**Air-driven soft glove that exercises the fingers, with a table-top controller**

**Who and why**
- We supply therapy equipment to clinics, which also lend it to patients at home.
- After a stroke or hand injury many patients cannot close or open the hand. They need long, repeated exercise without a therapist holding each finger.

**Volume and cost**
- 400 sets a year.
- Works cost at most 700 euros a set.

**The hand**
- Right hand, one size: 180 mm from wrist to middle fingertip, about 95 mm from knuckle to middle fingertip, knuckles 19 to 23 mm apart.
- Wrist girth 150 to 170 mm.
- The wrist stays free to bend 30° toward the palm with the fist closed.

**Motion**
- Closing and opening are both powered.
- Fingers: at least 100° over knuckle and middle joint together. Thumb: at least 55°.
- 20° a second.
- 0.2 kg at each fingertip, in both directions.
- The therapist sets force, cycle time and session length.

**Safety**
- No electric part on the hand.
- The patient can stop the set with the free hand.
- A stop or power cut releases all pressure in the glove. Nothing moves again until someone presses start.

**Size, mass, handling**
- Glove at most 150 g. Whole set at most 1.4 kg without mains adapter.
- Controller at most 210 x 160 x 90 mm, controls included, hoses and their plugs not.
- The controller's top, the stop and the start control take a 100 N push. A hose connection takes 50 N.

**Supply**
- Our stock medical adapter: 12 V, 2 A, plug 5.5 x 2.1 mm. About 16 W while running.

# The design

**What a fingertip asks of the air**

The middle finger is the hardest case. The load sits on the pad, 89 mm ahead of the knuckle, so 0.2 kg needs 0.2 x 9.81 x 0.089 = 0.175 N m. The thumb needs 0.12 N m. Both directions count.

Width is short: at 19 mm between knuckles, a finger's drive can be about 17 mm wide at rest. Length changes too. A layer that lies 13.25 mm above the joints and keeps its length must travel 13.25 x 2.0 rad = 27 mm when a finger curls 115°. The thumb, at 65°, needs 15 mm. Whatever sits on the back of the hand has to slide.

**A tube in cloth, not a moulded bellows**

Moulded silicone bellows would bend well, but the five digits need five lengths, hence five moulds for 400 sets. The cost aim rules that out. I use a latex tube of 7.2 x 6 mm in a cloth pocket, above a band of woven polyester tape. Tube, band and cloth are cut to length without tools.

The cloth stretches only lengthwise. Air at 200 kPa swells the tube until it fills the pocket, 17.9 mm inside, and then lengthens it. The band cannot lengthen, so the digit curls. Thrust is 0.2 x π/4 x 17.9² = 50 N. Less 5 N for the stretched rubber, on an arm of 8.35 mm, that gives 0.38 N m with the digit straight. At full curl, after the pull of cloth and tie and an assumed 13% friction, about 0.27 N m remains. The filled pocket is 18.9 mm outside and uses up the finger pitch, so a larger one has no room.

The band carries the thrust from end to end, so neither cap nor cuff is pushed off. Each seam carries 0.2 x 9.2 = 1.8 N/mm.

**Opening needs its own air**

A return spring is simpler. But it must give 0.175 N m to lift the load, and closing would then need 0.175 + 0.175 = 0.35 N m with the finger straight, against 0.87 x 0.38 = 0.33 available. So a second chamber lies under the band: a flat balloon of two welded elastomer films, 0.3 mm thick, in a pocket of its own. At 120 kPa its thrust is 0.12 x π/4 x 17.9² = 30.2 N. Less 3.1 N for the stretched films, on an arm of 8.33 mm, that gives 0.226 N m with the finger straight. 100 kPa would give 0.184, of which friction leaves a moving finger 0.87 x 0.184 = 0.16: the middle finger would lift only 0.18 kg, and index and ring finger would be just short. Closing only slackens the balloon.

**Letting the roots slide**

Each finger's actuator runs through two loops on a back plate of 1.5 mm aluminium. Its root has a sailcloth sole, 24 mm long, that slides on the plate. Tube lengths follow from this: at full slide the ring finger's root still ends about 4 mm behind its rear loop. An elastic tie of 0.1 N/mm draws each root home.

Lining, web strap, thumb wrap, cuff and gusset form a ring that holds the plate down. The thumb's actuator slides in a 20 mm loop on the wrap, which steadies the thumb's base but does not drive it.

The cuff is 2 mm neoprene laminate. Its halves butt at 152 mm of girth, and at 150 mm ride 2 mm over each other. At 170 mm they part by 18 mm, a thin underlap covers the skin there, and the strap still hooks on over 38 mm.

**Two hoses to the table, ten on the wrist**

Separate control of each digit would take ten valves, and ten hoses across the table. One valve for closing and one for opening need two hoses, which suits the cost aim and the patient. The price is that all digits move together.

Two acetal manifolds under the padded back cover split the air. Branch hoses of 3 x 2 mm lie in open bows. They are cut to 120 and 115 mm for a finger and 105 and 100 mm for the thumb, to allow for root slide and wrist bend. A sailcloth strap carries the manifolds, and a cable tie on its tail takes any tug on the supply hoses.

**The controller**

One bought 12 V diaphragm pump, 6 L/min free, stands on four rubber buffers. It feeds a drilled aluminium block with two 3/2 valves. Relief valves open at 220 and 130 kPa, and sensors end each stroke at 200 and 120 kPa. The two hose couplers are coded, so they cannot be crossed. Dials set pressure, cycle period and run time.

The stop is a mushroom switch on a cord. It cuts pump and valves directly and drops a relay that only the start button pulls in again. A valve without power vents its circuit.

Tub and lid are ABS mouldings with 2.5 mm walls. Moulding the control holes into the sides would need slides in the moulds. Instead the core shuts off one large window on each side, and laser-cut 2 mm aluminium panels fill them, so a changed control costs no tool. One EPDM bumper serves both ends. All cloth is cut flat without dies. Plugs, nipples and hose stems are turned from bar.

**Assembly and service**

Pump, valve block and board go on a chassis that is screwed into the tub. The fitted panels drop into notched ribs, then hoses and wires are connected. Four screws close the lid, and the bumpers hide them. For service, pull the bumpers off and undo the four screws.

On the glove, each tube is crimped to its fittings and leak-tested before it enters its pocket. The back cover opens on two hook-and-loop tabs, which gives access to manifolds and hoses.

**Check against the brief**

Two changes below are not yet in the model: the board's copper areas, and the thumb's own valve, on which release waits for the buyer's answer.

Travel: met for the fingers, 65 + 50 = 115° each (little finger 60 + 55) against 100°. For the thumb it is missed in a fist: its actuator allows 65°, but all digits close together, and its pad meets the side of the curled index finger after about 36°. To reach 55° it must close alone while the fingers stay open, on a third valve and hose, and that path has to be tried. Question to the buyer: is this worth its cost, or will 36° do?

0.2 kg when closing: met, 0.26 N m or more against 0.175 at most. When opening: met by calculation. A moving, nearly straight finger, the weakest case, has 0.87 x 0.226 = 0.20 N m against 0.175 at most. As the friction is assumed, the middle finger's lift has to be tested at 120 kPa, and the balloons' welds at 130.

Speed: to be tested. A loaded fist takes an estimated 0.36 L of free air; at about 4 L/min that is about 5.5 s, or 21° a second.

Long, repeated exercise: not shown. How many cycles the tubes, balloons and seams last has to be found on a rig before release.

Hand size: met, drawn for 85 + 94.5 = 179.5 mm against 180, with knuckles 19 to 22.5 mm apart. Wrist girth: met for 150 to 170 mm. Wrist bend: to be tested. The estimate leaves 13 mm of slack in the finger hoses at 30° in a fist, but almost none at 60°.

Settings: met, with three dials. No electric part on the hand: met. Stop, power cut and restart: met by the circuit.

Controller size: met, 184 x 139 x 80 mm over bumpers and knobs, against 210 x 160 x 90. Mass: to be weighed. Estimates are 115 g for the glove and 1.05 to 1.2 kg for the set.

Pushes: to be tested. On the lid, 100 N over a 148 mm span gives about 22 MPa, where ABS yields near 40. Behind the start button, a 40 mm strip of panel, less the 16.4 mm hole, over 52 mm sees at most 100 x 52/4 / (23.6 x 2²/6) = 83 MPa, and 5052-H32 yields near 190. A coupler brings half that load. The stop is a bought unit, and its maker has to confirm the 100 N.

Supply: met, 1.35 A running, or 12 x 1.35 = 16 W, and 1.8 A at most while the pump starts, against 2 A. Cost: not costed; parts, work and the moulds' share at 400 sets a year have to be priced against 700 euros.

Known weak spots: with the thumb's base undriven, the glove trains a fist and a key pinch but does not grasp a bottle by itself. The pump's current-sensing resistor is estimated to run close to its limit in 45 °C air, so the board gets broad copper areas at its two pads; how warm it then runs has to be measured. The moulds' shut-offs at the windows lean only 1° and will need care: the moulder has to agree to that angle, or the windows get more draft, before steel is cut.

design.py (build123d, millimetres) builds the pieces and their assembly, and ends with product, the parts list, where each made piece names the folder of its shop programs. Its other words: bodies: what moves as one, the first standing still; joins: how the copies of a body hold; joints: a tree, each at 0 in the pose drawn; loops: pins that close a linkage; cables: drawn only; order: each copy with the way it comes from, and how far; show: about six seconds of the product at work; stands: false if it is held, hung or bolted down; mounted: what a wall, door or bench holds; slings: cloth or cord fast to two bodies; yearly: how many are made in a year; spec: the ratings, loads, sizes and flows of such a product; drives: what moves each axis; tools: tool points with their payload. Part 1 of 3:

FILE: design.py
"""Soft pneumatic finger-training glove for the right hand, with its table-top controller."""

import math
from bisect import bisect
from collections import namedtuple
from functools import cache
from itertools import accumulate

from build123d import *


LOW = (Align.CENTER, Align.CENTER, Align.MIN)
HIGH = (Align.CENTER, Align.CENTER, Align.MAX)
FROM_ROOT = (Align.MIN, Align.CENTER, Align.MIN)
ALONG_X = (0, 90, 0)

# ---------------------------------------------------------------- sizes: the wearer's hand
# She is no part of the product, but her bones are its links. Her arm ends at the elbow
# The hand's frame: origin in the wrist, x toward the fingers, y toward the thumb, z out of the back of the hand.
WRIST = (-437, -234, 55)
HAND = Pos(WRIST) * Rot(0, 0, -87.5) * Rot(0, -28.5, 0) * Rot(7.5, 0, 0)
ARM_IN_HAND = Rot(0, 23, 0)
ARM = HAND * ARM_IN_HAND

# A digit's frame: origin in its knuckle, x along its back, z out of its back.
# first: knuckle to middle joint; tip: knuckle to the cap's end; flap: length and depth of the cloth beside the first bone; tube: cut length of the bending tube;
# curl: travel of the knuckle and of the middle joint (the thumb's end joint).
Digit = namedtuple("Digit", "knuckle spread droop roll first tip cap flap tube curl")
FINGER_CURL = (65, 50)
DIGITS = {
    "Thumb": Digit((45.5, 45, -13), 23.5, 3, -72, 28, 68, "Short", (33, 6), 85, (30, 35)),
    "Index": Digit((82.5, 29, 8), -1.3, 4, 0, 38, 91, "Long", (34, 10), 137, FINGER_CURL),
    "Middle": Digit((85, 6.5, 8.3), -4, 2.5, 0, 43, 97, "Long", (36, 10), 147, FINGER_CURL),
    "Ring": Digit((78, -12.5, 7.7), -5, 9, 0, 38, 90, "Long", (30, 10), 130, FINGER_CURL),
    "Little": Digit((73.5, -32, 7.8), -5.5, 16, 0, 30, 69, "Short", (26, 12), 110, (60, 55)),
}
FINGERS = list(DIGITS)[1:]
BACK = 8.5  # from the knuckle's centre up to the actuator's underside
FINGER_R, MIDDLE_JOINT_R, MIDDLE_JOINT_Z, CLEFT, CLEFT_BEHIND = 7.5, 7.2, 1, 3, 6
JOINT_PIN, KNUCKLE_BALL_X, THUMB_NECK = (3, 12), 2, (5.5, 10)
SQUEEZE = 0.2  # a cap is cut so much closer than the fingertip, under the pad

# Rows of a sculpted body: x, y from and to, z from and to, fullness (above, below).
HAND_BACK = 13.5
GLOVE_ROWS = [  # the inside of cuff, lining and gusset
    (-90, -35, 23, 12, 64, 2.2), (-58, -31, 23, 0, 47, 2.2), (-30, -28, 24, -9, 32, 2.3), (-10, -28, 26, -16, 20.5, (2.8, 2.4)),
    (8, -31, 29, -21, HAND_BACK, (4, 2.5)), (30, -37, 33, -21, HAND_BACK, (5, 2.6)), (55, -41, 37, -15, HAND_BACK, (6, 3)), (88, -41, 38, -9, HAND_BACK, (6, 3))]
PALM_ROWS = [*GLOVE_ROWS[:-1], (70, -39, 37, -12, 13, (5, 3)), (82, -35, 36, -9, 11, 2.8), (97, -24, 33, -5, 8, 2.4)]
FOREARM_ROWS = [(-240, -47, 23, -35, 38, 2.1), (-192, -46, 25, -35, 38, 2.1), (-130, -40, 24, -28, 30, 2.1), (-71, -33, 24, -22.5, 23, 2.2)]
THENAR_ROWS = [(-56, -24, -6, -4, 7), (-44, -28, 2, -12.5, 11.5), (-30, -29, 6, -14, 12.5), (-16, -29, 6, -12, 10.5), (-2, -28, 6, -9, 8)]  # the ball of the thumb, in the wrap's frame

# ---------------------------------------------------------------- sizes: the glove
PAD_T = 2  # neoprene laminate of cuff and cover, spacer mesh of lining and gusset
CLOTH_T, WEBBING_T = 0.5, 1
FAR = 120  # beyond any panel
# Panels, as boxes in the forearm's frame: (x, y, z) from and to.
CUFF_REAR, CUFF_STEP, CUFF_FRONT, CUFF_SEAM, GUSSET_SEAM = -70, 9, 34, 4, -33
PANELS = {
    "Outer cuff": ((CUFF_REAR, -FAR, -FAR), (CUFF_FRONT, CUFF_SEAM, FAR)),
    "Inner cuff": ((CUFF_REAR, CUFF_SEAM, -FAR), (CUFF_STEP, FAR, FAR)),  # stops short of the ball of the thumb
    "Wrist lining": ((CUFF_STEP, CUFF_SEAM, 14), (CUFF_FRONT, FAR, FAR)),
    "Lining": ((CUFF_FRONT, GUSSET_SEAM, 24), (58, FAR, FAR)),
    "Gusset": ((CUFF_FRONT, -FAR, -FAR), (60, GUSSET_SEAM, FAR)),
}
# The strap is sewn to the outer cuff and hooks 56 of its length on to the inner one: the halves butt at 152 of girth, ride over each other down to 140, and part up to 190.
STRAP_BOX = ((-52, -14, -FAR), (-18, FAR, 16))  # its free end
UNDERLAP_BOX, UNDERLAP_SINK = ((-66, -6, -FAR), (4, FAR, -2)), 0.2  # lies on the skin where the cuff's halves stand apart, and sinks into their pile
BINDING_W = 4  # tape over the raw edges of the palm's opening and of the cover
CUFF_BINDINGS = {
    "Cuff binding": ((CUFF_FRONT - BINDING_W, GUSSET_SEAM, -FAR), (CUFF_FRONT, CUFF_SEAM, 10)),
    "Gusset binding": ((CUFF_FRONT - BINDING_W, GUSSET_SEAM - BINDING_W, -FAR), (PANELS["Gusset"][1][0], GUSSET_SEAM, 14))}
# The ribbed wrap over the ball of the thumb steadies the thumb's base. With the strap through the thumb's web it closes a ring round the hand: lining, strap, wrap, cuff, gusset.
WRAP_IN_HAND = Pos(DIGITS["Thumb"].knuckle) * Rot(0, 0, DIGITS["Thumb"].spread)
WRAP_T, WRAP_REAR, WRAP_FRONT, WEB_FRONT, WRAP_EDGE, WRAP_TOP = 1, -48, -5.5, 13, -42, 27
WRAP_BOX = ((WRAP_REAR, WRAP_EDGE, -FAR), (WRAP_FRONT, FAR, WRAP_TOP))
WEB_BOX = ((WRAP_FRONT, WRAP_EDGE, -FAR), (WEB_FRONT, FAR, WRAP_TOP))
WRAP_BINDING_BOX = ((WRAP_REAR, WRAP_EDGE, -FAR), (WEB_FRONT, WRAP_EDGE + BINDING_W, 10))

# The back plate takes the pull of the loops and the push of the actuators' roots, and hands what is left to that ring
PLATE_T, PLATE_CORNER_R, SEWING_HOLE_D, SEWING_PITCH = 1.5, 6, 2, 9
PLATE_OUTLINE = [(9, -30), (40, -39), (72, -39), (72, 38), (40, 38), (9, 29)]
PLATE_Z = HAND_BACK + PAD_T
PLATE_SEWN_AT = [(14, -19), (14, 0), (14, 19), (30, -20), (30, 0), (30, 20), (57, -34), (57, 33)]

COVER_IN_HAND = Pos(0, 0, 30.5) * Rot(0, 8, 0)
COVER_ROWS = [(-56, -30, 27, -22.5, 22.5, 2.8), (-22, -31, 29, -22.5, 22.5, 3), (15, -39, 41, -23, 23, 3.8), (48, -42, 42.5, -20, 20, 4.2), (74, -44.5, 40.5, -12, 12, 4.5)]  # its inside
COVER_REAR, COVER_FRONT, TAB_FRONT = -54, 72, -24
COVER_BOX = ((COVER_REAR, -FAR, 0), (COVER_FRONT, FAR, FAR))
COVER_BINDINGS = {
    "Front binding": ((COVER_FRONT - BINDING_W, -FAR, 0), (COVER_FRONT, FAR, FAR)),
    "Outer binding": ((TAB_FRONT, -FAR, 0), (COVER_FRONT - BINDING_W, 0, BINDING_W)),
    "Inner binding": ((TAB_FRONT, 0, 0), (COVER_FRONT - BINDING_W, FAR, BINDING_W))}
TAB_T, TAB_TIP_R = 1.5, 4.5
STITCH, STITCH_PITCH, STITCH_INSET = (2, 0.15, 0.3), 3, 2  # round a tab's edge: length, width, depth
TAB_OUTLINE = [(-13, 5), (-3, -15), (8, -31), (20, -29), (17, -12), (13, 5)]
# Hook tape: the tabs cling to the pile of cuff and strap.
TABS_IN_COVER = [Pos(-38, -31.8, 0) * Rot(0, 0, -1.5) * Rot(94, 0, 0), Pos(-38, 30.8, 0) * Rot(0, 0, 2) * Rot(86, 0, 0)]
CORD_D, CORD_END = 2.5, (14, 7, 5)

WIDTH = 17  # of every actuator and cap
CAP_LENGTH = {"Long": 47, "Short": 35}
CAP_W, CAP_DEPTHS, CAP_FULL = WIDTH - 2 * CLOTH_T, (15, 15, 13, 9.5), 2.8
CAP_NOSE, CAP_LAP = CAP_W / 2, 3.5  # upper cloth and nose lap the cap's rim
GRIP_W, GRIP_BAND_W = 6.5, 6
LOOP_W, LOOP_DEPTH = 6, 7
KNUCKLE_LOOP_X, ROOT_LOOP_X, ROOT_LOOP_H = 64, 45, 23  # x in the hand's frame
THUMB_LOOP_W = 20

# The actuator's layers, upward from its underside: lower cloth, balloon, band, tube, upper cloth
# The band does not stretch, and is sewn to both cloths from end to end. It takes the thrust of either chamber, which bends the actuator away from that chamber.
FILM_T, BALLOON_W, BALLOON_RISE, BALLOON_ROOM, CELL_CORNER_R = 0.3, 11, 0.15, 2, 3
WELD_W, CHANNEL_D, NECK_L, END_TAB_L = 1.5, 1.6, 10, 4  # the hose is welded into the neck; the needle goes only through the flats beside it and the end tab
BAND_T, BAND_W = 0.5, 16
TUBE_D, TUBE_BORE, TUBE_PLAY = 7.2, 6, 0.9  # thin latex tube, which swells from 90 kPa
BAND_Z = BALLOON_ROOM + 5 * CLOTH_T
BALLOON_Z = CLOTH_T + BALLOON_ROOM - FILM_T - 0.1
TUBE_Z = BAND_Z + BAND_T + TUBE_PLAY + TUBE_D / 2
TOP = TUBE_Z + TUBE_D / 2 + TUBE_PLAY + CLOTH_T
TUBE_SHORT = 24  # the actuator is so much longer than the tube: its nose slopes down over the fingertip
NOSE_STATIONS, NOSE_FULL = (0, 0.25, 0.5, 0.65, 0.8, 0.9, 0.96, 0.995), (2.6, 2)  # shares of that slope; fullness at its mouth and at its end
NOSE_SLOPE = (1.5, 0.8)  # powers of its profile; 2 and 0.5 would be an ellipse

# Folded cloth, along its middle line: flats, and folds of so many degrees to the left about an inner radius. Sections run from the middle of the piece outward
Fold = namedtuple("Fold", "angle radius", defaults=(CLOTH_T,))
CROWN, SEAM_Y = 2, 7  # half of the flat on top; the two rows of stitches through upper cloth, band and lower cloth
UPPER_PLEAT_Y, LOWER_PLEAT_Y = 4.2, 2.2  # an empty pocket lies in a pleat on each side; filled, it is round and 18.4 across
ARCH_R = WIDTH / 2 - CLOTH_T - CROWN
PLEAT_W, LOWER_HALF = WIDTH / 2 - 2 * CLOTH_T - UPPER_PLEAT_Y, (BAND_W - BALLOON_ROOM) / 2 - CLOTH_T
# Each pocket as far as its seam, then its allowance; the upper one hangs on as a skirt.
UPPER_POCKET = [CROWN, Fold(-90, ARCH_R), TOP - ARCH_R - BAND_Z - BAND_T - 6 * CLOTH_T, Fold(-90), PLEAT_W, Fold(180), SEAM_Y - UPPER_PLEAT_Y]
LOWER_POCKET = [LOWER_HALF, Fold(180, BALLOON_ROOM / 2), LOWER_HALF - LOWER_PLEAT_Y, Fold(-180), SEAM_Y - LOWER_PLEAT_Y]
UPPER_RUN = [*UPPER_POCKET[:-1], PLEAT_W, Fold(-90), BAND_Z]
LOWER_RUN = [*LOWER_POCKET[:-1], BAND_W / 2 - LOWER_PLEAT_Y]

# Loops: run, height of the crown's underside, width. An actuator slides in all but the retaining loop, which makes a ring round the finger with the grip band.
# Knuckle and thumb loops are a light woven elastic that gives a third under 1 N, for the swelling, and then locks. The root loops are sailcloth, with that room cut in
Loop = namedtuple("Loop", "run height width")
LOOP_R = ARCH_R + 2 * CLOTH_T
LOOP_FOOT = [Fold(-90), LOOP_R - CLOTH_T]  # turned in, and sewn down
LOOPS = {
    "Retaining loop": Loop([CROWN, Fold(-90, LOOP_R - CLOTH_T), TOP - LOOP_R + CLOTH_T + LOOP_DEPTH], TOP, LOOP_W),
    "Knuckle loop": Loop([CROWN, Fold(-90, LOOP_R), TOP - LOOP_R - CLOTH_T, *LOOP_FOOT], TOP, LOOP_W),
    "Root loop": Loop([CROWN, Fold(-90, LOOP_R), ROOT_LOOP_H - LOOP_R - CLOTH_T, *LOOP_FOOT], ROOT_LOOP_H, LOOP_W),
    "Thumb loop": Loop([CROWN, Fold(-90, LOOP_R), TOP - LOOP_R + 2 * CLOTH_T, *LOOP_FOOT], TOP + CLOTH_T, THUMB_LOOP_W)}

# Anchors are polyester sailcloth, which neither stretches nor frays
LAP, SIDE_TAB_Z, TOP_TAB_W, WALL_R, EYE_D = 7.5, (2.5, 7.5), 5, 5, 4  # the side tabs are bar-tacked into the band's seams
SOLE_L, SOLE_W = 24, 14  # a root anchor's sole and top tab keep so much of the actuator straight, as a beam that slides on the back plate
# An elastic tie from the sole's front end back to the cuff lets the root follow a curling finger by 27, and draws it home. Just beyond that it locks, before a hose is taut
Tie = namedtuple("Tie", "turn first length second foot")  # its turn toward the wrist's middle; behind its seam a fold, a length, a fold and the foot, which is sewn at its far end
TIE_WIDTH, TIE_SEAM, TIE_RATE = 6, 5, 0.1  # N/mm
TIES = {"Thumb": Tie(0, -2, 32, 9, 8), "Index": Tie(15, -8, 30, 19, 8), "Middle": Tie(3, 0, 34, 25, 12), "Ring": Tie(0, -11, 37, 29, 8), "Little": Tie(-8, -30, 31, 42, 8)}

# Fittings of the glove
BARB_D, BARB_L, FLANGE_L, NIPPLE_BORE = 6.5, 8, 1.5, 1.2
CLIP_GROOVE, CLIP_D, CLIP_T, CLIP_PLAY, STUD_HEAD_L = 3.2, 7, 0.6, 0.1, 1.2  # DIN 6799, 3.2
NIPPLE_TAIL, NIPPLE_TAIL_L = (2.45, 2.8), 5  # neck, bead
FERRULE_D, FERRULE_WALL = 8.5, 0.35  # its bore of 7.8 slips over the rubber, which the bead swells to 7.6
FERRULE_L, LIP_D, LIP_L, LIP_R = FLANGE_L + BARB_L, 9, 0.8, 0.5  # the lip is turned before fitting, with a round mouth: the rubber swells over no edge
WAIST_BORE, WAIST_Z, WAIST_RAMP = 6.85, (-5.4, -1.6), 0.6  # crimped behind the bead: the rubber is squeezed 29%, and only 0.18 is left between waist and bead
FLANGE_D = FERRULE_D - 2 * FERRULE_WALL - 0.15
BRANCH_D, BRANCH_BORE = 3, 2  # polyurethane tube 3 x 2
SUPPLY_D, SUPPLY_BORE = 4, 2.5  # polyurethane tube 4 x 2.5
Stem = namedtuple("Stem", "shank shank_l collar tail tail_l bore")
STEMS = {"Branch stem": Stem(2, 3.5, 3, BRANCH_BORE, 5, 1.2), "Supply stem": Stem(3, 5.5, 4, SUPPLY_BORE, 6, 1.6)}
COLLAR_L, BEAD, LEAD_IN = 1, 0.4, 0.15
PRESS, TOOTH, TOOTH_L, TOOTH_RELIEF = 0.05, 0.1, 1.1, 0.15  # on the diameter of a stem's shank: the acetal closes behind its tooth
MANIFOLD, GALLERY_X = (12, 36, 6), 1
OUTLET_PITCH = 5.5
OUTLETS_Y = [OUTLET_PITCH * (2 - k) for k in range(len(DIGITS))]
GALLERY_D, GALLERY_DEPTH, GALLERY_PLUG, GALLERY_PLUG_L = 2.5, 31, 3, 6
MANIFOLD_SCREWS, MANIFOLD_SCREW, MANIFOLD_PILOT = [(-3, y) for y in (-8, 8)], (2.2, 13), 1.8
MANIFOLDS_IN_ARM = Pos(-51, -2, 22.2) * Rot(0, 5, 0)
POCKET_FOLD, POCKET_FOOT = Fold(-90, WEBBING_T), 12
POCKET_PLAY = 0.6  # to each side of the manifolds
POCKET_BACK = MANIFOLD[1] / 2 + POCKET_PLAY - WEBBING_T
POCKET_RUN_ROUND = [POCKET_BACK, POCKET_FOLD, 2 * MANIFOLD[2] + CLOTH_T - 2 * WEBBING_T, POCKET_FOLD, POCKET_FOOT]
# The manifolds lie loose on the cuff, and hang on a strap that is sewn in front of the wrist: they follow the hand, and a tug on the supply tubes ends there.
RELIEF_PAD, RELIEF_HEAD = (24, 30), (3, 8)  # length, greatest width; the head keeps the cable tie on the tail
RELIEF_TONGUE, RELIEF_TAIL = [RELIEF_PAD[0] / 2, Fold(-4, 10), 24.5, Fold(18, 30), 4], [RELIEF_PAD[0] / 2, Fold(-20), 5.5, Fold(20), 10]  # from the pad's middle
RELIEF_TONGUE_W, RELIEF_TONGUE_Y = 8, 4.5
TIE_X, TIE_Z = -23, 6  # the cable tie's middle
TIE_W, TIE_T, TIE_HEAD = 2.5, 1, (4.7, 5, 3.6)

# ---------------------------------------------------------------- sizes: the controller's case
BUMPER_W, BUMPER_H, BUMPER_L, BUMPER_T = 116, 80, 30, 3.5
BUMPER_BEVEL, BUMPER_EDGE_R, BUMPER_CORNER_R, BUMPER_LIP_R = 9, 4.5, 4, 1.5
OVERALL_L = 184
RECESS_W, RECESS_Z, RECESS_DEPTH = 86, (14, 71), 4
GROOVES, GROOVE_PITCH, GROOVE_Z, GROOVE_R, GROOVE_DEPTH = 6, 9, 19, 3.5, 0.9
BUMPER_GRIP = 0.6  # a bumper is moulded so much closer than the case, all round: it holds with about 30 N
CATCH_Y, CATCH_L, CATCH_R, CATCH_H = 66, 20, 1.5, 0.7  # beads in a bumper, grooves in the case

CASE_W, CASE_L = BUMPER_W - 2 * BUMPER_T, 172
CASE_Z0, CASE_Z1, PARTING = BUMPER_T, BUMPER_H - BUMPER_T, 60  # the parting lies under the bumpers
CASE_BEVEL, CASE_EDGE_R, CASE_CORNER_R = 7.5, 3.5, 5
WALL, RIB_T = 2.5, 1.4
DRAFT = 1  # the sides lean in from the parting
WINDOW_L, WINDOW_Z = 120, (16, 72)
PANEL_X, PANEL_T, PANEL_L, PANEL_Z = 51, 2, 126, (13, 73.6)
PANEL_PLAY, PANEL_LIFT = 0.15, 0.4  # to each side in its notches, and under the lid

# Inside the case
SEAT_RIBS_Y, SEAT_RIB_X, SEAT_RIB_H = (-50, -16, 16, 50), 43, 4
POST_X, POST_Y, RAIL_H, OUTER_RAIL_X = 40, 74, 8, 45
POSTS = [(x, y) for x in (-POST_X, POST_X) for y in (-POST_Y, POST_Y)]
POST_D, WELL_D, WELL_FLOOR, SOCKET_DEPTH = 11, 8, 2.5, 1.5
TAPPING_D, TAPPING_PILOT, TAPPING_CLEAR, BOSS_D = 2.9, 2.3, 3.2, 6
CASE_SCREW_L, CHASSIS_SCREW_L = 13, 8
CHASSIS_Z, CHASSIS_T, CHASSIS, CHASSIS_TONGUE = 12, 1.5, (85, 134), (60, 159)
DECK = CHASSIS_Z + CHASSIS_T
CHASSIS_SCREWS = [(x, y) for x in (-24, 24) for y in (-75.5, 75.5)]
FLOOR_RIB_X, FLOOR_RIB_L = 32, 126
M3_CLEAR = 3.6

# On the panels: (y, z)
COUPLERS = {"bend": (-4, 54), "straighten": (-21, 32.5)}
LAMPS = {"grip": (27, 43), "open": (8, 43)}
POWER_SWITCH, JACK, PRESSURE_DIAL = (38, 58), (-44, 54), (-27, 54)
PERIOD_DIAL, TIME_DIAL, START_BUTTON, CORD_BUSH = (24, 54), (-12, 54), (-48, 57), (-24, 25)  # on the far panel
VENTS, VENT_PITCH, VENT, VENT_AT = 8, 5, (2, 12), (36, 28)
TICKS, TICK_R, TICK_W, TICK_DEPTH, DIAL_TURN = 7, (7.5, 9.5), 0.15, 0.3, 300
HOLE_M8, HOLE_TOGGLE, HOLE_DIAL, HOLE_LAMP, HOLE_START = 8.4, 6.4, 7.5, 5.3, 16.4
HOLE_BUSH, HOLE_BUSH_FLATS, STOP_CORD_D = 10, 9, 5  # for a strain-relief bush
POT_TAB_X, HOLE_TAB, POT_TURN = 7.8, 3, 20  # the tab that stops a potentiometer turning lies between two ticks

# Pump
PUMP_Y, PUMP_PLATE, BUFFERS_AT = 48, (66, 46), (22, 19)
BUFFER_D, BUFFER_H, BUFFER_STUD = 8, 8, 6
PUMP_Z = DECK + BUFFER_H + CHASSIS_T
PUMP_HOUSING, PUMP_HOUSING_X = (26, 28, 46), 22
PUMP_FACE = PUMP_HOUSING_X - PUMP_HOUSING[0] / 2
PUMP_SCREWS = [(PUMP_HOUSING_X + x, 0) for x in (-7, 7)]
MOTOR_D, MOTOR_L, MOTOR_Z, MOTOR_TAB_Y = 27.5, 47, 15, 9
PUMP_PORT_Y, PUMP_PORT_Z, PUMP_PORT_L = 6, 38, 9

# Valve block, around the middle between its valves
BLOCK_AT, BLOCK_L, BLOCK_Y, BLOCK_H = (12, 9), 40, (-21, 14), 18
VALVES_X, VALVE, COIL = {"straighten": -9, "bend": 9}, (15, 25, 10), (15, 15, 15)
VALVE_SCREWS, VALVE_SCREW_L, VALVE_PORT_D = [(-4.5, -10), (4.5, 10)], 16, 1.5
GALLERY_Y, GALLERY_Z, OUTLET_Z, EXHAUST_DEPTH = 5, 12, 6.5, 32  # supply at +y, exhaust at -y
BALLOON_RELIEF_Y = -4  # a second relief valve opens off the straightening outlet
M5_DRILL, M5_DEPTH, M3_DRILL, M3_DEPTH, PORT_CHAMFER = 4.2, 5.5, 2.5, 7, 0.1  # ports M5 x 0.8, as on miniature air fittings
SENSE_Y, SENSE_D, BLOCK_SCREWS = -14.5, 2.2, [(0, -15), (0, 10.5)]
ELBOW_AXIS, ELBOW_REACH, ELBOW_D = 12, 18.5, 10.5

# Board, around its middle
BOARD_Y, BOARD, BOARD_T, STANDOFF_L, STANDOFF_D = -49, (86, 36), 1.6, 8, 4.2
BOARD_Z, BOARD_HOLE_D, BOARD_CORNER_R = CHASSIS_Z + STANDOFF_L, 3.5, 2
BOARD_HOLES = [(x, y) for x in (-36.5, 36.5) for y in (-12, 12)]  # the standoffs keep 6 to the chassis's edges
# Only leads with the same pin-out have the same plug. Jack and power switch share one of five poles, the middle one empty; stop and start each have a series of their own
Socket = namedtuple("Socket", "reference poles x y series", defaults=["XH"])
SOCKETS = {
    "power": Socket("J1", 5, -24, -13), "pressure": Socket("J3", 3, -8, -13),
    "stop": Socket("J4", 2, 3, -13, "XA"), "run time": Socket("J5", 3, 14, -13), "period": Socket("J6", 3, 26.5, -13),
    "pump": Socket("J7", 2, -28, 13), "lamps": Socket("J8", 4, -16.5, 13), "straighten": Socket("J9", 2, -4.5, 13), "bend": Socket("J10", 2, 14, 13),
    "start": Socket("J11", 2, 37.5, -3.5, "PH")}
POLE_PITCH = 2.5  # JST XH and XA
# JST's series. header, plug: length beyond the span of the poles, depth, and height over the board
Series = namedtuple("Series", "pitch header plug")
SERIES = {"XH": Series(POLE_PITCH, (4.9, 5.75, 7), (3.3, 4.1, 10)), "XA": Series(POLE_PITCH, (5, 6.4, 7.6), (3.3, 4.5, 10)), "PH": Series(2, (3.9, 4.5, 6), (2.6, 3.4, 8))}
SENSORS, SENSOR_H = {"straighten": (4.7, 10.5), "bend": (27.5, 10.5)}, 10
WIRE_D = 1.3  # 0.35 mm2; the start button's wires have 0.22 mm2, to suit the PH contacts

# ---------------------------------------------------------------- sculpted bodies
def section(x, y0, y1, z0, z1, n, mid, slope, side):
    """The outline across X at x: y0 to y1 wide at height mid, z0 to z1 high. n: 2 an ellipse, 3 full, 6 nearly square; (above, below) if they differ. Both halves lean in from mid by slope, the draft."""
    y, half, edges = (y0 + y1) / 2, (y1 - y0) / 2, []
    for high, power in zip((z1 - mid, z0 - mid), n if isinstance(n, tuple) else (n, n)):
        if abs(high) < 1e-6:
            edges.append(Edge.make_line((x, y1, mid), (x, y0, mid)))
            continue
        lean = min(slope * abs(high), 0.6 * half)
        turns = [k * math.pi / 400 for k in range(401)]
        rise = [abs(math.sin(t)) ** (2 / power) if 0 < k < 400 else 0 for k, t in enumerate(turns)]
        fine = [Vector(x, y + (half - lean * r) * math.copysign(abs(math.cos(t)) ** (2 / power), math.cos(t)), mid + high * r) for t, r in zip(turns, rise)]
        run = [0, *accumulate((b - a).length for a, b in zip(fine, fine[1:]))]
        spots = [(bisect(run, s := run[-1] * k / 12) - 1, s) for k in range(1, 12)]
        points = [fine[0], *(fine[i] + (fine[i + 1] - fine[i]) * ((s - run[i]) / (run[i + 1] - run[i])) for i, s in spots), fine[-1]]
        ways = [Vector(0, -lean, way * high).normalized() * (run[-1] / 12) for way in (1, -1)]
        edges.append(Edge.make_spline(points, ways, parameters=list(range(13)), scale=False))
    return Wire([edges[side < 0], Edge.make_line((x, y0, mid), (x, y1, mid))] if side else edges)


def rounded(s, depth, how):
    """Rows that close the end s over depth: a "dome", a barrel about "y" or "z" (which narrows at its tip, for draft), or "flat" with an edge of that radius."""
    x, y0, y1, z0, z1, n, mid = s
    y, out = (y0 + y1) / 2, []
    for f in (0.12, 0.2, 0.3, 0.4, 0.5, 0.6, 0.7, 0.8, 0.87, 0.93, 0.97, 0.99, 1):
        fy, fz = {"dome": (f, f), "y": (1, f), "z": (f, 1 - (1 - f) ** 4 * 1.3), "flat": (1, 1)}[how]
        edge = abs(depth) * (1 - f) * (how == "flat")
        out.append((x + depth * (1 - math.sqrt(1 - f * f)), y + (y0 - y) * fy + edge, y + (y1 - y) * fy - edge, mid + (z0 - mid) * fz + edge, mid + (z1 - mid) * fz - edge, n, mid))
    return out


def even(rows, least):
    """Rows at even steps, on curves that pass through the given ones and never overshoot them: a loft through uneven sections bulges."""
    flat = [(*r[:5], *(r[5] if isinstance(r[5], tuple) else (r[5], r[5])), r[6]) for r in rows]
    steps = [math.hypot(b[0] - a[0], max(abs(v - u) for u, v in zip(a[1:5], b[1:5]))) for a, b in zip(flat, flat[1:])]
    rates = [[(v - u) / h for u, v in zip(a, b)] for a, b, h in zip(flat, flat[1:], steps)]
    slopes = [rates[0], *([2 * p * q / (p + q) if p * q > 0 else 0 for p, q in zip(a, b)] for a, b in zip(rates, rates[1:])), rates[-1]]
    out, count = [], min(max(round(sum(steps) / 15), least), 40)
    for i in range(count):
        s, k = i * sum(steps) / (count - 1), 0
        while k < len(steps) - 1 and s > steps[k]:
            s, k = s - steps[k], k + 1
        t, h = s / steps[k], steps[k]
        r = [(1 + 2 * t) * (1 - t) ** 2 * a + t * (1 - t) ** 2 * h * p + t * t * (3 - 2 * t) * b + t * t * (t - 1) * h * q for a, b, p, q in zip(flat[k], flat[k + 1], slopes[k], slopes[k + 1])]
        out.append((*r[:5], (r[5], r[6]), r[7]))
    return out


def laid(rows, wall, start, end, past, least):
    rows = [(*r[:5], r[5] if len(r) > 5 else 2.5, r[6] if len(r) > 6 else (r[3] + r[4]) / 2) for r in rows]
    if wall:
        slope = lambda k, i: (rows[min(k + 1, len(rows) - 1)][i] - rows[max(k - 1, 0)][i]) / (rows[min(k + 1, len(rows) - 1)][0] - rows[max(k - 1, 0)][0])
        rows = [(r[0], *(r[i] + wall * math.hypot(1, slope(k, i)) * (1 if i % 2 else -1) for i in range(1, 5)), *r[5:]) for k, r in enumerate(rows)]
    for way, how in ((1, start), (-1, end)):
        first, rest = (rows[0], rows[1:]) if way > 0 else (rows[-1], rows[-2::-1])
        first = (first[0] + way * (wall if how else -past * bool(wall)), *first[1:])
        rows = ((rounded(first, way * max(how[0] - wall, 1), how[1]) if how else [first]) + rest)[::way]
    return even(rows, least)


def body(rows, wall=0.0, start=None, end=None, side=0, past=1.0, draft=1.5, at=Plane.XY, least=20):
    """A smooth solid along X through rows (x, y0, y1, z0, z1, n, mid); n and mid may be left off.
    start, end: (depth, "dome", "y", "z" or "flat") closes that end inside the first or last x; None cuts it square and leaves it open.
    With wall: the room inside, which runs past an open end. side: 1 or -1 gives only what lies above or below mid.
    at: where X, Y and Z lie. least: the fewest sections."""
    rows = [(*r[:6], r[6] - side * bool(wall)) for r in laid(rows, wall, start, end, past, least)]
    near = [(rows[max(k - 1, 0)], rows[min(k + 1, len(rows) - 1)]) for k in range(len(rows))]
    steep = [min(math.hypot(1, max(abs(b[1] - a[1]), abs(b[2] - a[2])) / (b[0] - a[0])), 4) for a, b in near]
    return Solid.make_loft([at * section(*r, math.tan(math.radians(draft)) * s, side) for r, s in zip(rows, steep)])


def box_between(low, high):
    """A box from corner to corner, to cut a panel from a shell."""
    return Solid.make_box(*(b - a for a, b in zip(low, high)), Plane(origin=low))


def capsule(a, ra, b, rb):
    """A round limb from a ball at a to a ball at b."""
    a, b = Vector(a), Vector(b)
    length = (b - a).length
    lean = math.asin((ra - rb) / length)
    side = Vector(math.sin(lean), math.cos(lean))
    with BuildPart() as limb:
        with BuildSketch():
            with BuildLine():
                RadiusArc((-ra, 0), side * ra, ra)
                Line(side * ra, Vector(length, 0) + side * rb)
                RadiusArc(Vector(length, 0) + side * rb, (length + rb, 0), rb)
                Line((length + rb, 0), (-ra, 0))
            make_face()
        revolve(axis=Axis.X)
    way = (b - a).normalized()
    return limb.part.moved(Plane(a, x_dir=way, z_dir=way.cross(Vector(0, 1, 0))).location)


# ---------------------------------------------------------------- the wearer's hand, which the glove works on
def in_hand(name):
    d = DIGITS[name]
    return Pos(d.knuckle) * Rot(0, 0, d.spread) * Rot(0, d.droop, 0) * Rot(d.roll, 0, 0)


def cap_start(name):
    return DIGITS[name].tip - CAP_LENGTH[DIGITS[name].cap]


def root_start(name):
    return DIGITS[name].tip - TUBE_SHORT - DIGITS[name].tube


def make_forearm():
    with BuildPart() as forearm:
        add(body(FOREARM_ROWS, start=(36, "dome"), draft=0))
        split(bisect_by=Plane(ARM.inverse()))
    return forearm.part


def make_palm():
    with BuildPart() as palm:
        add(body(THENAR_ROWS, 0.2, past=0, draft=0, at=Plane(WRAP_IN_HAND)))
        split(bisect_by=Plane(ARM_IN_HAND * Pos(CUFF_STEP, 0, 0) * Rot(ALONG_X)))
        split(bisect_by=Plane(WRAP_IN_HAND * Pos(WRAP_FRONT, 0, 0) * Rot(ALONG_X)), keep=Keep.BOTTOM)
        with Locations(in_hand("Thumb") * Rot(ALONG_X)):
            Cylinder(*THUMB_NECK, align=HIGH)
        add(body(PALM_ROWS, 0.2, end=(12, "dome"), past=0, draft=0))
        split(bisect_by=Plane(ARM_IN_HAND * Pos(FOREARM_ROWS[-1][0], 0, 0) * Rot(ALONG_X)))
        for name, d in DIGITS.items():  # clefts between the digits
            with Locations(*[in_hand(name) * Pos(cap_start(name) + 1, side * WIDTH / 2, BACK - d.flap[1] - 2) for side in (1, -1)]):
                Box(d.flap[0] + CLEFT_BEHIND, CLEFT, FAR, align=(Align.MAX, Align.CENTER, Align.MIN), mode=Mode.SUBTRACT)
    return palm.part


def make_phalanx(name):
    """The first bone, with the eye of the middle joint."""
    joint = (DIGITS[name].first, 0, MIDDLE_JOINT_Z)
    with BuildPart() as phalanx:
        add(capsule((KNUCKLE_BALL_X, 0, 0), FINGER_R, joint, MIDDLE_JOINT_R))
        with Locations(Location(joint, (90, 0, 0))):
            Hole(JOINT_PIN[0] / 2 + 0.05)
    return phalanx.part


def make_joint_pin():
    with BuildPart() as pin:
        Cylinder(JOINT_PIN[0] / 2, JOINT_PIN[1], rotation=(90, 0, 0))
    return pin.part


def make_fingertip(name):
    """The two end bones."""
    d, top = DIGITS[name], BACK - 0.2
    half, start = CAP_W / 2 - CLOTH_T, cap_start(name)
    pads = [BACK + CLOTH_T - SQUEEZE - depth for depth in CAP_DEPTHS]
    rows = [(d.first - 8, -7, 7, -5.5, top - 0.4, 2, 1), (start + 3, -half, half, pads[1], top, 2, 3),
            ((start + d.tip) / 2, -7.2, 7.2, pads[2] + SQUEEZE, top, 2, 4), (d.tip - 2.5, -6, 6, pads[3] + 1, top, 2, 5)]
    with BuildPart() as fingertip:
        add(body(rows, start=(7, "dome"), end=(7, "dome"), draft=0, least=30))
        with Locations(Location((d.first, 0, MIDDLE_JOINT_Z), (90, 0, 0))):
            Hole(JOINT_PIN[0] / 2)
    return fingertip.part


# ---------------------------------------------------------------- cuff, lining and cover
@cache
def hand_last(out=0.0):
    """The last on which cuff, lining and gusset are shaped, grown by out; in the forearm's frame."""
    return body(GLOVE_ROWS, -out, past=0, draft=0, at=Plane(ARM_IN_HAND.inverse()))


def cut_panel(box, inner, outer):
    with BuildPart() as panel:
        add(hand_last(outer) & box_between(*box))
        add(hand_last(inner), mode=Mode.SUBTRACT)
    return panel.part


def make_panel(name):
    return cut_panel(PANELS[name], 0, PAD_T)


def make_cuff_strap():
    return cut_panel(STRAP_BOX, PAD_T, 2 * PAD_T)


def make_underlap():
    return cut_panel(UNDERLAP_BOX, UNDERLAP_SINK - CLOTH_T, UNDERLAP_SINK)


def make_cuff_binding(name):
    return cut_panel(CUFF_BINDINGS[name], PAD_T, PAD_T + CLOTH_T)


@cache
def web_last(out=0.0):
    """The hand in its cuff and lining, grown by out; in the wrap's frame."""
    return body(GLOVE_ROWS, -PAD_T - out, past=0, draft=0, at=Plane(WRAP_IN_HAND.inverse()))


@cache
def wrap_last(out=0.0):
    """The same with the ball of the thumb."""
    return web_last(out) + body(THENAR_ROWS, -out, past=0, draft=0)


def cut_from_wrap(last, box, inner, outer):
    with BuildPart() as layer:
        add(last(outer) & box_between(*box))
        add(last(inner), mode=Mode.SUBTRACT)
    return layer.part


def make_thumb_wrap():
    return cut_from_wrap(wrap_last, WRAP_BOX, 0, WRAP_T)


def make_web_strap():
    return cut_from_wrap(web_last, WEB_BOX, 0, WRAP_T)


def make_wrap_binding():
    return cut_from_wrap(web_last, WRAP_BINDING_BOX, WRAP_T, WRAP_T + CLOTH_T)


def on_plate(name, x):
    """Under a finger's actuator at x, on the plate's outline."""
    d = DIGITS[name]
    return Pos(x, d.knuckle[1] + (x - d.knuckle[0]) * math.tan(math.radians(d.spread))) * Rot(0, 0, d.spread)


def back_plate_outline():
    """The loops are stitched through their pairs of holes into the lining, and so is the plate itself."""
    pairs = [on_plate(name, x + LOOP_W / 2) * Pos(0, side * SEWING_PITCH / 2) for name in FINGERS for x in (KNUCKLE_LOOP_X, ROOT_LOOP_X) for side in (1, -1)]
    with BuildSketch() as outline:
        Polygon(*PLATE_OUTLINE, align=None)
        fillet(outline.vertices(), PLATE_CORNER_R)
        with Locations(*pairs, *PLATE_SEWN_AT):
            Circle(SEWING_HOLE_D / 2, mode=Mode.SUBTRACT)
    return outline.sketch


def make_back_plate():
    with BuildPart() as plate:
        extrude(back_plate_outline(), PLATE_T)
    return plate.part


@cache
def cover_last(out=0.0):
    return body(COVER_ROWS, -out, past=0, draft=0)


def cut_from_cover(box, inner, outer):
    with BuildPart() as layer:
        add(cover_last(outer) & box_between(*box))
        add(cover_last(inner), mode=Mode.SUBTRACT)
    return layer.part


def make_back_cover():
    return cut_from_cover(COVER_BOX, 0, PAD_T)


def make_cover_binding(name):
    return cut_from_cover(COVER_BINDINGS[name], PAD_T, PAD_T + CLOTH_T)


def tab_outline():
    with BuildSketch() as outline:
        Polygon(*TAB_OUTLINE, align=None)
        fillet(outline.vertices().sort_by(Axis.Y)[:4], TAB_TIP_R)
    return outline.sketch


def tab_stitches():
    """The middle and the direction of each stitch."""
    row = tab_outline().wire().offset_2d(-STITCH_INSET)
    count = round(row.length / STITCH_PITCH)
    return [Location(row @ (k / count), math.degrees(math.atan2((row % (k / count)).Y, (row % (k / count)).X))) for k in range(count)]


def make_cover_tab():
    with BuildPart() as tab:
        extrude(tab_outline(), TAB_T)
        with BuildSketch(Plane.XY.offset(TAB_T)):
            with Locations(*tab_stitches()):
                Rectangle(*STITCH[:2])
        extrude(amount=-STITCH[2], mode=Mode.SUBTRACT)
    return tab.part


# ---------------------------------------------------------------- caps: origin at the mouth, the rim on z = 0
def cap_last(size, out=0.0):
    """The inside of a cap, grown by out."""
    half, length = CAP_W / 2 - CLOTH_T + out, CAP_LENGTH[size] - 2 * CLOTH_T + out
    depths = [depth - CLOTH_T + out for depth in CAP_DEPTHS]
    rows = [(x, -half, half, -depth, depth, CAP_FULL) for x, depth in zip((-2, GRIP_BAND_W + 2, length / 2, length), depths)]
    return body(rows, end=(CAP_NOSE - CLOTH_T + out, "dome"), draft=0)


def cut_from_cap(size, inner, box):
    with BuildPart() as layer:
        add(cap_last(size, inner + CLOTH_T) & box_between(*box))
        add(cap_last(size, inner), mode=Mode.SUBTRACT)
    return layer.part


def make_cap(size):
    return cut_from_cap(size, 0, ((0, -FAR, -FAR), (FAR, FAR, 0)))


def make_grip_strip(size):
    return cut_from_cap(size, CLOTH_T, ((GRIP_BAND_W, -GRIP_W / 2, -FAR), (FAR, GRIP_W / 2, -CAP_LAP)))


def make_grip_band():
    return cut_from_cap("Long", CLOTH_T, ((0, -FAR, -FAR), (GRIP_BAND_W, FAR, -CAP_LAP)))


# ---------------------------------------------------------------- folded cloth
def step_length(step, thickness=CLOTH_T):
    """Of a flat or a fold, before it is folded."""
    return math.radians(abs(step.angle)) * (step.radius + thickness / 2) if isinstance(step, Fold) else step


def folded(run, start, heading=0, thickness=CLOTH_T):
    """The section of a cloth whose middle line leaves start at the angle heading."""
    at, ahead = Vector(start), Vector(1, 0).rotate(Axis.Z, heading)
    with BuildSketch() as cloth:
        with BuildLine():
            for step in run:
                edge = JernArc(at, ahead, step.radius + thickness / 2, step.angle) if isinstance(step, Fold) else Line(at, at + ahead * step)
                at, ahead = edge @ 1, edge % 1
        trace(line_width=thickness)
    return cloth.sketch


def sleeve(run, height, length, thickness=CLOTH_T):
    """Cloth along x, folded alike on both sides; the underside of its middle lies at height."""
    with BuildPart() as cloth:
        extrude(Plane.YZ * folded(run, (0, height + thickness / 2), 0, thickness), length, dir=(1, 0, 0))
        mirror(about=Plane.XZ)
    return cloth.part


# ---------------------------------------------------------------- actuators: origin at the root, the underside on z = 0
def active_length(name):
    """From the root's anchor to the tip's."""
    return DIGITS[name].tube + 2 * FLANGE_L


def flap_span(name):
    end = cap_start(name) - root_start(name)
    return end - DIGITS[name].flap[0], end


def skirt_drops(name):
    """Where the skirts hang lower than the underside: from, to, depth."""
    start, end = flap_span(name)
    return [(start, end, DIGITS[name].flap[1]), (end, active_length(name), CAP_LAP)]

def make_upper_cloth(name):
    """Knit that stretches lengthwise only; it holds the swollen tube. Its skirts saddle the first bone and lap the cap."""
    with BuildPart() as cloth:
        add(sleeve(UPPER_RUN, TOP - CLOTH_T, active_length(name)))
        with BuildSketch(Plane.XZ.offset(-WIDTH / 2), Plane.XZ.offset(WIDTH / 2 - CLOTH_T)):
            for start, end, depth in skirt_drops(name):
                with Locations((start, 0)):
                    Rectangle(end - start, depth, align=(Align.MIN, Align.MAX))
        extrude(amount=CLOTH_T)
    return cloth.part


def make_lower_cloth(name):
    """Knit that stretches lengthwise only; it holds the swollen balloon under the band."""
    return sleeve(LOWER_RUN, 0, active_length(name))


NOSE_L = TUBE_SHORT - 2 * FLANGE_L - CLOTH_T


def nose_last(out=0.0):
    """The inside of a nose, grown by out; its mouth lies on x = 0."""
    half, high, end = CAP_W / 2 + out, TOP - CLOTH_T + out, NOSE_L - CLOTH_T + out
    rows = [(-2, -half, half, -TOP, high, (NOSE_FULL[0], 6), 0)]
    for share in NOSE_STATIONS:
        wide = math.sqrt(half ** 2 - max(share * end - end + half, 0) ** 2)
        full = (1 - share) * NOSE_FULL[0] + share * NOSE_FULL[1]
        rows.append((share * end, -wide, wide, -TOP, high * (1 - share ** NOSE_SLOPE[0]) ** NOSE_SLOPE[1], (full, 6), 0))
    return body(rows, draft=0)


def make_nose_cloth():
    """Hides the plug, and laps the cap all round the fingertip."""
    with BuildPart() as nose:
        add(nose_last(CLOTH_T) & box_between((0, -FAR, -CAP_LAP), (FAR, FAR, FAR)))
        add(nose_last(), mode=Mode.SUBTRACT)
    return nose.part


def make_band(name):
    """Woven polyester tape between the two chambers: the one layer that keeps its length."""
    with BuildPart() as band:
        Box(active_length(name), BAND_W, BAND_T, align=FROM_ROOT)
    return band.part


def blister(name, out=0.0):
    """Half of an empty balloon, grown by out: the hose's neck, one long cell, and a channel that keeps it open. The welds lie on z = 0."""
    start, end = NECK_L + WELD_W, active_length(name) - END_TAB_L
    with BuildPart() as half:
        with BuildSketch():
            with Locations(((start + end) / 2, 0)):
                RectangleRounded(end - start + 2 * (out - FILM_T), BALLOON_W + 2 * (out - FILM_T), CELL_CORNER_R + out)
        extrude(amount=BALLOON_RISE + out)
        for d, low, high in ((BRANCH_D, -1, NECK_L - FILM_T + out), (CHANNEL_D, NECK_L - 1, end - CELL_CORNER_R + out)):
            with BuildSketch(Plane.YZ.offset(low)):
                Circle(d / 2 + out)
                Rectangle(FAR, FAR, align=(Align.CENTER, Align.MAX), mode=Mode.SUBTRACT)
            extrude(amount=high - low)
    return half.part


def make_balloon_film(name):
    """Soft elastomer film; two are welded face to face along the rim. Filled, they swell to their pocket, and push the actuator straight.
    They lie under the band, on the inside of the curl, where a closing digit only slackens them."""
    with BuildPart() as film:
        Box(active_length(name), BALLOON_W + 2 * WELD_W, FILM_T, align=FROM_ROOT)
        add(blister(name, FILM_T))
        add(blister(name), mode=Mode.SUBTRACT)
        split(bisect_by=Plane.YZ)
    return film.part


def make_bending_tube(name):
    with BuildPart() as tube:
        with BuildSketch(Plane.YZ):
            Circle(TUBE_D / 2)
            Circle(TUBE_BORE / 2, mode=Mode.SUBTRACT)
        extrude(amount=DIGITS[name].tube)
    return tube.part


def make_loop(name):
    return sleeve(*LOOPS[name])


def tie_run(name):
    tie = TIES[name]
    return [TIE_SEAM, *[Fold(tie.first, 10)] * bool(tie.first), tie.length, Fold(tie.second, 10), tie.foot]


def make_tie(name):
    """Woven elastic; it runs toward +x from its seam under the sole."""
    with BuildPart() as tie:
        extrude(Plane.XZ * folded(tie_run(name), (0, CLOTH_T / 2)), TIE_WIDTH / 2, both=True)
    return tie.part


# An anchor's wall: the height of its lower edge, its eyes (height, diameter), its top tab, and the tail that hangs from it: run, width, radius of the end's corners.
Anchor = namedtuple("Anchor", "low eyes top_tab tail tail_w tail_r")
TAB_RUN = [Fold(-90), LAP]
TIP_ANCHOR = Anchor(2 * CLOTH_T, [(TUBE_Z, EYE_D)], TAB_RUN, [Fold(-90), NOSE_L - 3 * CLOTH_T], CAP_W - 0.4, CAP_NOSE - 0.3)  # the tail is the cap's roof
ROOT_ANCHOR = Anchor(CLOTH_T, [(BALLOON_Z, BRANCH_D), (TUBE_Z, EYE_D)], [Fold(-90), SOLE_L], [Fold(90), SOLE_L], SOLE_W, 3)  # the tail is the sole


def end_wall(anchor):
    high = TOP - CLOTH_T
    with BuildSketch() as wall:
        with Locations((0, anchor.low)):
            Rectangle(BAND_W, high - anchor.low, align=(Align.CENTER, Align.MIN))
        fillet(wall.vertices().group_by(Axis.Y)[-1], WALL_R)
        for height, d in anchor.eyes:
            with Locations((0, height)):
                Circle(d / 2, mode=Mode.SUBTRACT)
    return wall.sketch


def make_anchor(anchor):
    """Shuts one end of both pockets, which lie toward +x, and hands their thrust to the band. Three tabs are folded that way."""
    middle = -CLOTH_T / 2
    with BuildPart() as strip:
        extrude(Plane.XZ * folded(anchor.tail, (middle, anchor.low), -90), anchor.tail_w / 2, both=True)
        end = strip.faces().filter_by(lambda face: abs(face.area - anchor.tail_w * CLOTH_T) < 1e-3).sort_by(Axis.Z)[0]
        fillet(end.edges().sort_by(SortBy.LENGTH)[:2], anchor.tail_r)
        extrude(Plane.YZ * end_wall(anchor), CLOTH_T, dir=(-1, 0, 0))
        extrude(Plane.XZ * folded(anchor.top_tab, (middle, TOP - CLOTH_T), 90), TOP_TAB_W / 2, both=True)
        side = extrude(Plane.XY.offset(SIDE_TAB_Z[0]) * folded(TAB_RUN, (middle, BAND_W / 2), 90), SIDE_TAB_Z[1] - SIDE_TAB_Z[0], dir=(0, 0, 1), mode=Mode.PRIVATE)
        add([side, side.mirror(Plane.XZ)])
    return strip.part


# ---------------------------------------------------------------- turned fittings: axis z, the shoulder on z = 0
def barb(d, over, length):
    """(radius, distance from the shoulder) along a tail for a bore d: a neck, a bead of diameter over, and a lead-in."""
    return [(d / 2, 0), (d / 2, 0.4 * length), (over / 2, 0.55 * length), (over / 2, 0.65 * length), (d / 2 - LEAD_IN, length)]


# A flange under the ferrule, and a stud for an anchor's eye with a groove for the clip that holds it there.
CLIP_Z = FLANGE_L + CLOTH_T + CLIP_PLAY
STUD_END = CLIP_Z + CLIP_T + STUD_HEAD_L
STUD = [(FLANGE_D / 2, 0), (FLANGE_D / 2, FLANGE_L), (EYE_D / 2, FLANGE_L), (EYE_D / 2, CLIP_Z - CLIP_PLAY), (CLIP_GROOVE / 2, CLIP_Z - CLIP_PLAY), (CLIP_GROOVE / 2, CLIP_Z + CLIP_T),
        (EYE_D / 2, CLIP_Z + CLIP_T), (EYE_D / 2, STUD_END - 2 * LEAD_IN), (EYE_D / 2 - 2 * LEAD_IN, STUD_END)]


def turned(profile, bore=0.0):
    """A piece from its outline, (radius, z) from the lower end to the upper."""
    with BuildPart() as piece:
        with BuildSketch(Plane.XZ):
            Polygon((bore / 2, profile[0][1]), *profile, (bore / 2, profile[-1][1]), align=None)
        revolve(axis=Axis.Z)
    return piece.part


def downward(profile):
    return [(r, -z) for r, z in reversed(profile)]


def upward(profile, z0):
    return [(r, z0 + z) for r, z in profile]


TUBE_BARB = downward(barb(TUBE_BORE, BARB_D, BARB_L))
PLUG_PROFILE = [*TUBE_BARB, *STUD]
NIPPLE_PROFILE = [*TUBE_BARB, *STUD, *upward(barb(*NIPPLE_TAIL, NIPPLE_TAIL_L), STUD_END)]


def stem_profile(name):
    """A shank with a lead-in, a tooth and a tight band under the collar, then the tail for the hose."""
    s = STEMS[name]
    band, tooth, relief, back = (s.shank + PRESS) / 2, (s.shank + TOOTH) / 2, (s.shank - TOOTH_RELIEF) / 2, TOOTH_L - s.shank_l
    shank = [(band - LEAD_IN, -s.shank_l), (tooth, back - 0.2), (tooth, back), (relief, back + 0.05), (relief, back + TOOTH_L), (band, back + TOOTH_L + 0.3), (band, 0)]
    return [*shank, (s.collar / 2, 0), (s.collar / 2, COLLAR_L), *upward(barb(s.tail, s.tail + BEAD, s.tail_l), COLLAR_L)]


def make_tip_plug():
    return turned(PLUG_PROFILE)


def make_root_nipple():
    return turned(NIPPLE_PROFILE, NIPPLE_BORE)


def make_stem(name):
    return turned(stem_profile(name), STEMS[name].bore)


def make_ferrule(crimped=True):
    """Slid over the fitting's flange and the rubber; only its waist is crimped, and grows thicker as it closes."""
    low, high = WAIST_Z
    body_r, bore_r, lip_r, waist_r = FERRULE_D / 2, FERRULE_D / 2 - FERRULE_WALL, LIP_D / 2, WAIST_BORE / 2
    inside = [(bore_r, low), (waist_r, low + WAIST_RAMP), (waist_r, high - WAIST_RAMP), (bore_r, high)] if crimped else []
    outside = [(math.sqrt(r ** 2 + body_r ** 2 - bore_r ** 2), z) for r, z in reversed(inside)]
    lip = [(body_r, LIP_L - FERRULE_L), (lip_r, LIP_L - FERRULE_L), (lip_r, -FERRULE_L)]
    with BuildPart() as ferrule:
        with BuildSketch(Plane.XZ) as wall:
            Polygon((bore_r, 0), (body_r, 0), *outside, *lip, (bore_r, -FERRULE_L), *inside, align=None)
            fillet(wall.vertices().group_by(Axis.Y)[0].sort_by(Axis.X)[0], LIP_R)
        revolve(axis=Axis.Z)
    return ferrule.part


def make_clip():
    """DIN 6799; its mouth faces +x."""
    with BuildPart() as clip:
        Cylinder(CLIP_D / 2, CLIP_T, align=LOW)
        Hole(CLIP_GROOVE / 2)
        Box(CLIP_D, 0.85 * CLIP_GROOVE, CLIP_T, align=FROM_ROOT, mode=Mode.SUBTRACT)
    return clip.part


def make_manifold():
    """Five outlets toward +x, the inlet toward -x; a set screw in PTFE tape shuts the gallery."""
    long, wide, high = MANIFOLD
    with BuildPart() as manifold:
        Box(long, wide, high)
        with Locations(Location((GALLERY_X, wide / 2, 0), (90, 0, 0))):
            Cylinder(GALLERY_D / 2, GALLERY_DEPTH, align=LOW, mode=Mode.SUBTRACT)
            Cylinder(GALLERY_PLUG / 2, GALLERY_PLUG_L + 1, align=LOW, mode=Mode.SUBTRACT)
        with Locations(*[Location((GALLERY_X, y, 0), ALONG_X) for y in OUTLETS_Y]):
            Cylinder(STEMS["Branch stem"].shank / 2, long, align=LOW, mode=Mode.SUBTRACT)
        with Locations(Location((GALLERY_X, 0, 0), ALONG_X)):
            Cylinder(STEMS["Supply stem"].shank / 2, long, align=HIGH, mode=Mode.SUBTRACT)
        with Locations(*MANIFOLD_SCREWS):
            Hole(MANIFOLD_PILOT / 2)
    return manifold.part


POCKET_HOLE_D = MANIFOLD_SCREW[0] + 0.2


def make_pocket():
    """Webbing round both manifolds and the strap that they lie on; two screws go through it into them."""
    with BuildPart() as pocket:
        with Locations((-MANIFOLD[0] / 2, 0, 0)):
            add(sleeve(POCKET_RUN_ROUND, 0, MANIFOLD[0], WEBBING_T))
        with Locations(*MANIFOLD_SCREWS):
            Cylinder(POCKET_HOLE_D / 2, WEBBING_T, align=LOW, mode=Mode.SUBTRACT)
    return pocket.part


def relief_outline(tail, tongue):
    """A tail for the supply tubes, a pad under the manifolds, and a tongue that passes between two ties."""
    end, side, held = RELIEF_PAD[0] / 2, RELIEF_PAD[1] / 2, MANIFOLD[0] / 2
    with BuildSketch() as outline:
        Polygon((-end, -SUPPLY_D / 2), (-held, -side), (held, -side), (end, RELIEF_TONGUE_Y - RELIEF_TONGUE_W / 2),
                (end, RELIEF_TONGUE_Y + RELIEF_TONGUE_W / 2), (held, side), (-held, side), (-end, SUPPLY_D / 2), align=None)
        Rectangle(tail, SUPPLY_D, align=(Align.MAX, Align.CENTER))
        with Locations((-tail, 0)):
            Rectangle(*RELIEF_HEAD, align=(Align.MIN, Align.CENTER))
        with Locations((0, RELIEF_TONGUE_Y)):
            Rectangle(tongue, RELIEF_TONGUE_W, align=(Align.MIN, Align.CENTER))
    return outline.sketch


def make_strain_relief():
    """Sailcloth; the manifolds' floor lies on z = 0."""
    with BuildPart() as strap:
        for run, heading in ((RELIEF_TONGUE, 0), (RELIEF_TAIL, 180)):
            extrude(Plane.XZ * folded(run, (0, -CLOTH_T / 2), heading), RELIEF_PAD[1], both=True)
        extrude(relief_outline(-strap.part.bounding_box().min.X, FAR), FAR, both=True, mode=Mode.INTERSECT)
    return strap.part


def make_cable_tie():
    """Drawn tight round both supply tubes, which lie along x, and the strap's tail under them."""
    wide, high = SUPPLY_D, 2 * SUPPLY_D + CLOTH_T
    with BuildPart() as tie:
        with BuildSketch(Plane.YZ):
            with Locations((0, -CLOTH_T / 2)):
                RectangleRounded(wide + 2 * TIE_T, high + 2 * TIE_T, TIE_T + 0.2)
                RectangleRounded(wide, high, 0.2, mode=Mode.SUBTRACT)
        extrude(amount=TIE_W / 2, both=True)
        with Locations(Location((0, wide / 2, 0), (-90, 0, 0))):
            Box(*TIE_HEAD, align=LOW)
    return tie.part


def make_cord_end():
    with BuildPart() as end:
        Box(*CORD_END, align=(Align.MIN, Align.CENTER, Align.CENTER))
        fillet(end.edges(), 1.2)
        with Locations(Rot(ALONG_X)):
            Cylinder(CORD_D / 2, CORD_END[0] / 2, align=LOW, mode=Mode.SUBTRACT)
    return end.part


# ---------------------------------------------------------------- case and bumpers, drawn where they stand
@cache
def case_form(inset=0.0):
    """Tub and lid as one solid, smaller by inset; all sides lean in from the parting."""
    low, high = CASE_Z0 + inset, CASE_Z1 - inset
    with BuildPart() as form:
        with BuildSketch(Plane.XY.offset(PARTING)) as plan:
            RectangleRounded(CASE_W - 2 * inset, CASE_L - 2 * inset, CASE_CORNER_R - inset)
        extrude(plan.sketch, high - PARTING, taper=DRAFT)
        extrude(plan.sketch, PARTING - low, dir=(0, 0, -1), taper=DRAFT)
        fillet(form.faces().filter_by(Plane.XY).edges(), CASE_EDGE_R - inset)
        sole = CASE_W / 2 - CASE_BEVEL - 1 - inset * math.sqrt(2)
        for side in (1, -1):
            split(bisect_by=Plane((side * sole, 0, CASE_Z0), z_dir=(-side, 0, 1)))
    return form.part


def catch(y, z, way_in):
    """A bead across the case's top or bottom at y: the bumper has it, the case its groove."""
    with BuildPart() as bead:
        with Locations(Location((0, y, z + way_in * (CATCH_H - CATCH_R)), ALONG_X)):
            Cylinder(CATCH_R, CATCH_L)
    return bead.part


def case_outside(half):
    """What the cavity forms of the tub (half = -1) or the lid (half = 1)."""
    with BuildPart() as outside:
        add(case_form())
        split(bisect_by=Plane((0, 0, PARTING), z_dir=(0, 0, half)))
        for y in (CATCH_Y, -CATCH_Y):
            add(catch(y, CASE_Z1 if half > 0 else CASE_Z0, -half), mode=Mode.SUBTRACT)
        if half < 0:
            with BuildSketch(Plane.XY.offset(WELL_TOP)):
                with Locations(*POSTS):
                    Circle(WELL_D / 2)
            extrude(amount=-WELL_TOP, taper=-DRAFT / 2, mode=Mode.SUBTRACT)
    return outside.part


WELL_TOP = PARTING - SOCKET_DEPTH - WELL_FLOOR


def panel_seats(start, reach):
    """Ribs from height start, notched for the panels, with a stop at each of their ends."""
    stop_y = PANEL_L / 2 + PANEL_PLAY + RIB_T / 2 + 0.2
    with BuildPart() as seats:
        with BuildSketch(Plane.XY.offset(start)):
            with Locations(*[(side * (SEAT_RIB_X + CASE_W / 2) / 2, y) for side in (1, -1) for y in (*SEAT_RIBS_Y, stop_y, -stop_y)]):
                Rectangle(CASE_W / 2 - SEAT_RIB_X, RIB_T)
        extrude(amount=abs(reach), dir=(0, 0, reach), taper=-DRAFT / 2)
        with Locations(*[(side * (PANEL_X - PANEL_T / 2), 0, PANEL_Z[0]) for side in (1, -1)]):
            Box(PANEL_T + 2 * PANEL_PLAY, PANEL_L + 2 * PANEL_PLAY, PANEL_Z[1] - PANEL_Z[0] + PANEL_LIFT, align=LOW, mode=Mode.SUBTRACT)
        with Locations(*[(side * (PANEL_X + 5), 0, sum(WINDOW_Z) / 2) for side in (1, -1)]):
            Box(10, WINDOW_L, WINDOW_Z[1] - WINDOW_Z[0], mode=Mode.SUBTRACT)
    return seats.part & case_form(WALL / 2)


def windows():
    lean = math.tan(math.radians(DRAFT))
    low, high = (WINDOW_L / 2 - lean * abs(z - PARTING) for z in WINDOW_Z)
    with BuildPart() as opening:
        with BuildSketch(Plane.YZ):
            Polygon((0, WINDOW_Z[0]), (low, WINDOW_Z[0]), (WINDOW_L / 2, PARTING), (high, WINDOW_Z[1]), (0, WINDOW_Z[1]), align=None)
            mirror(about=Plane.YZ)
        extrude(amount=CASE_W, both=True)
    return opening.part
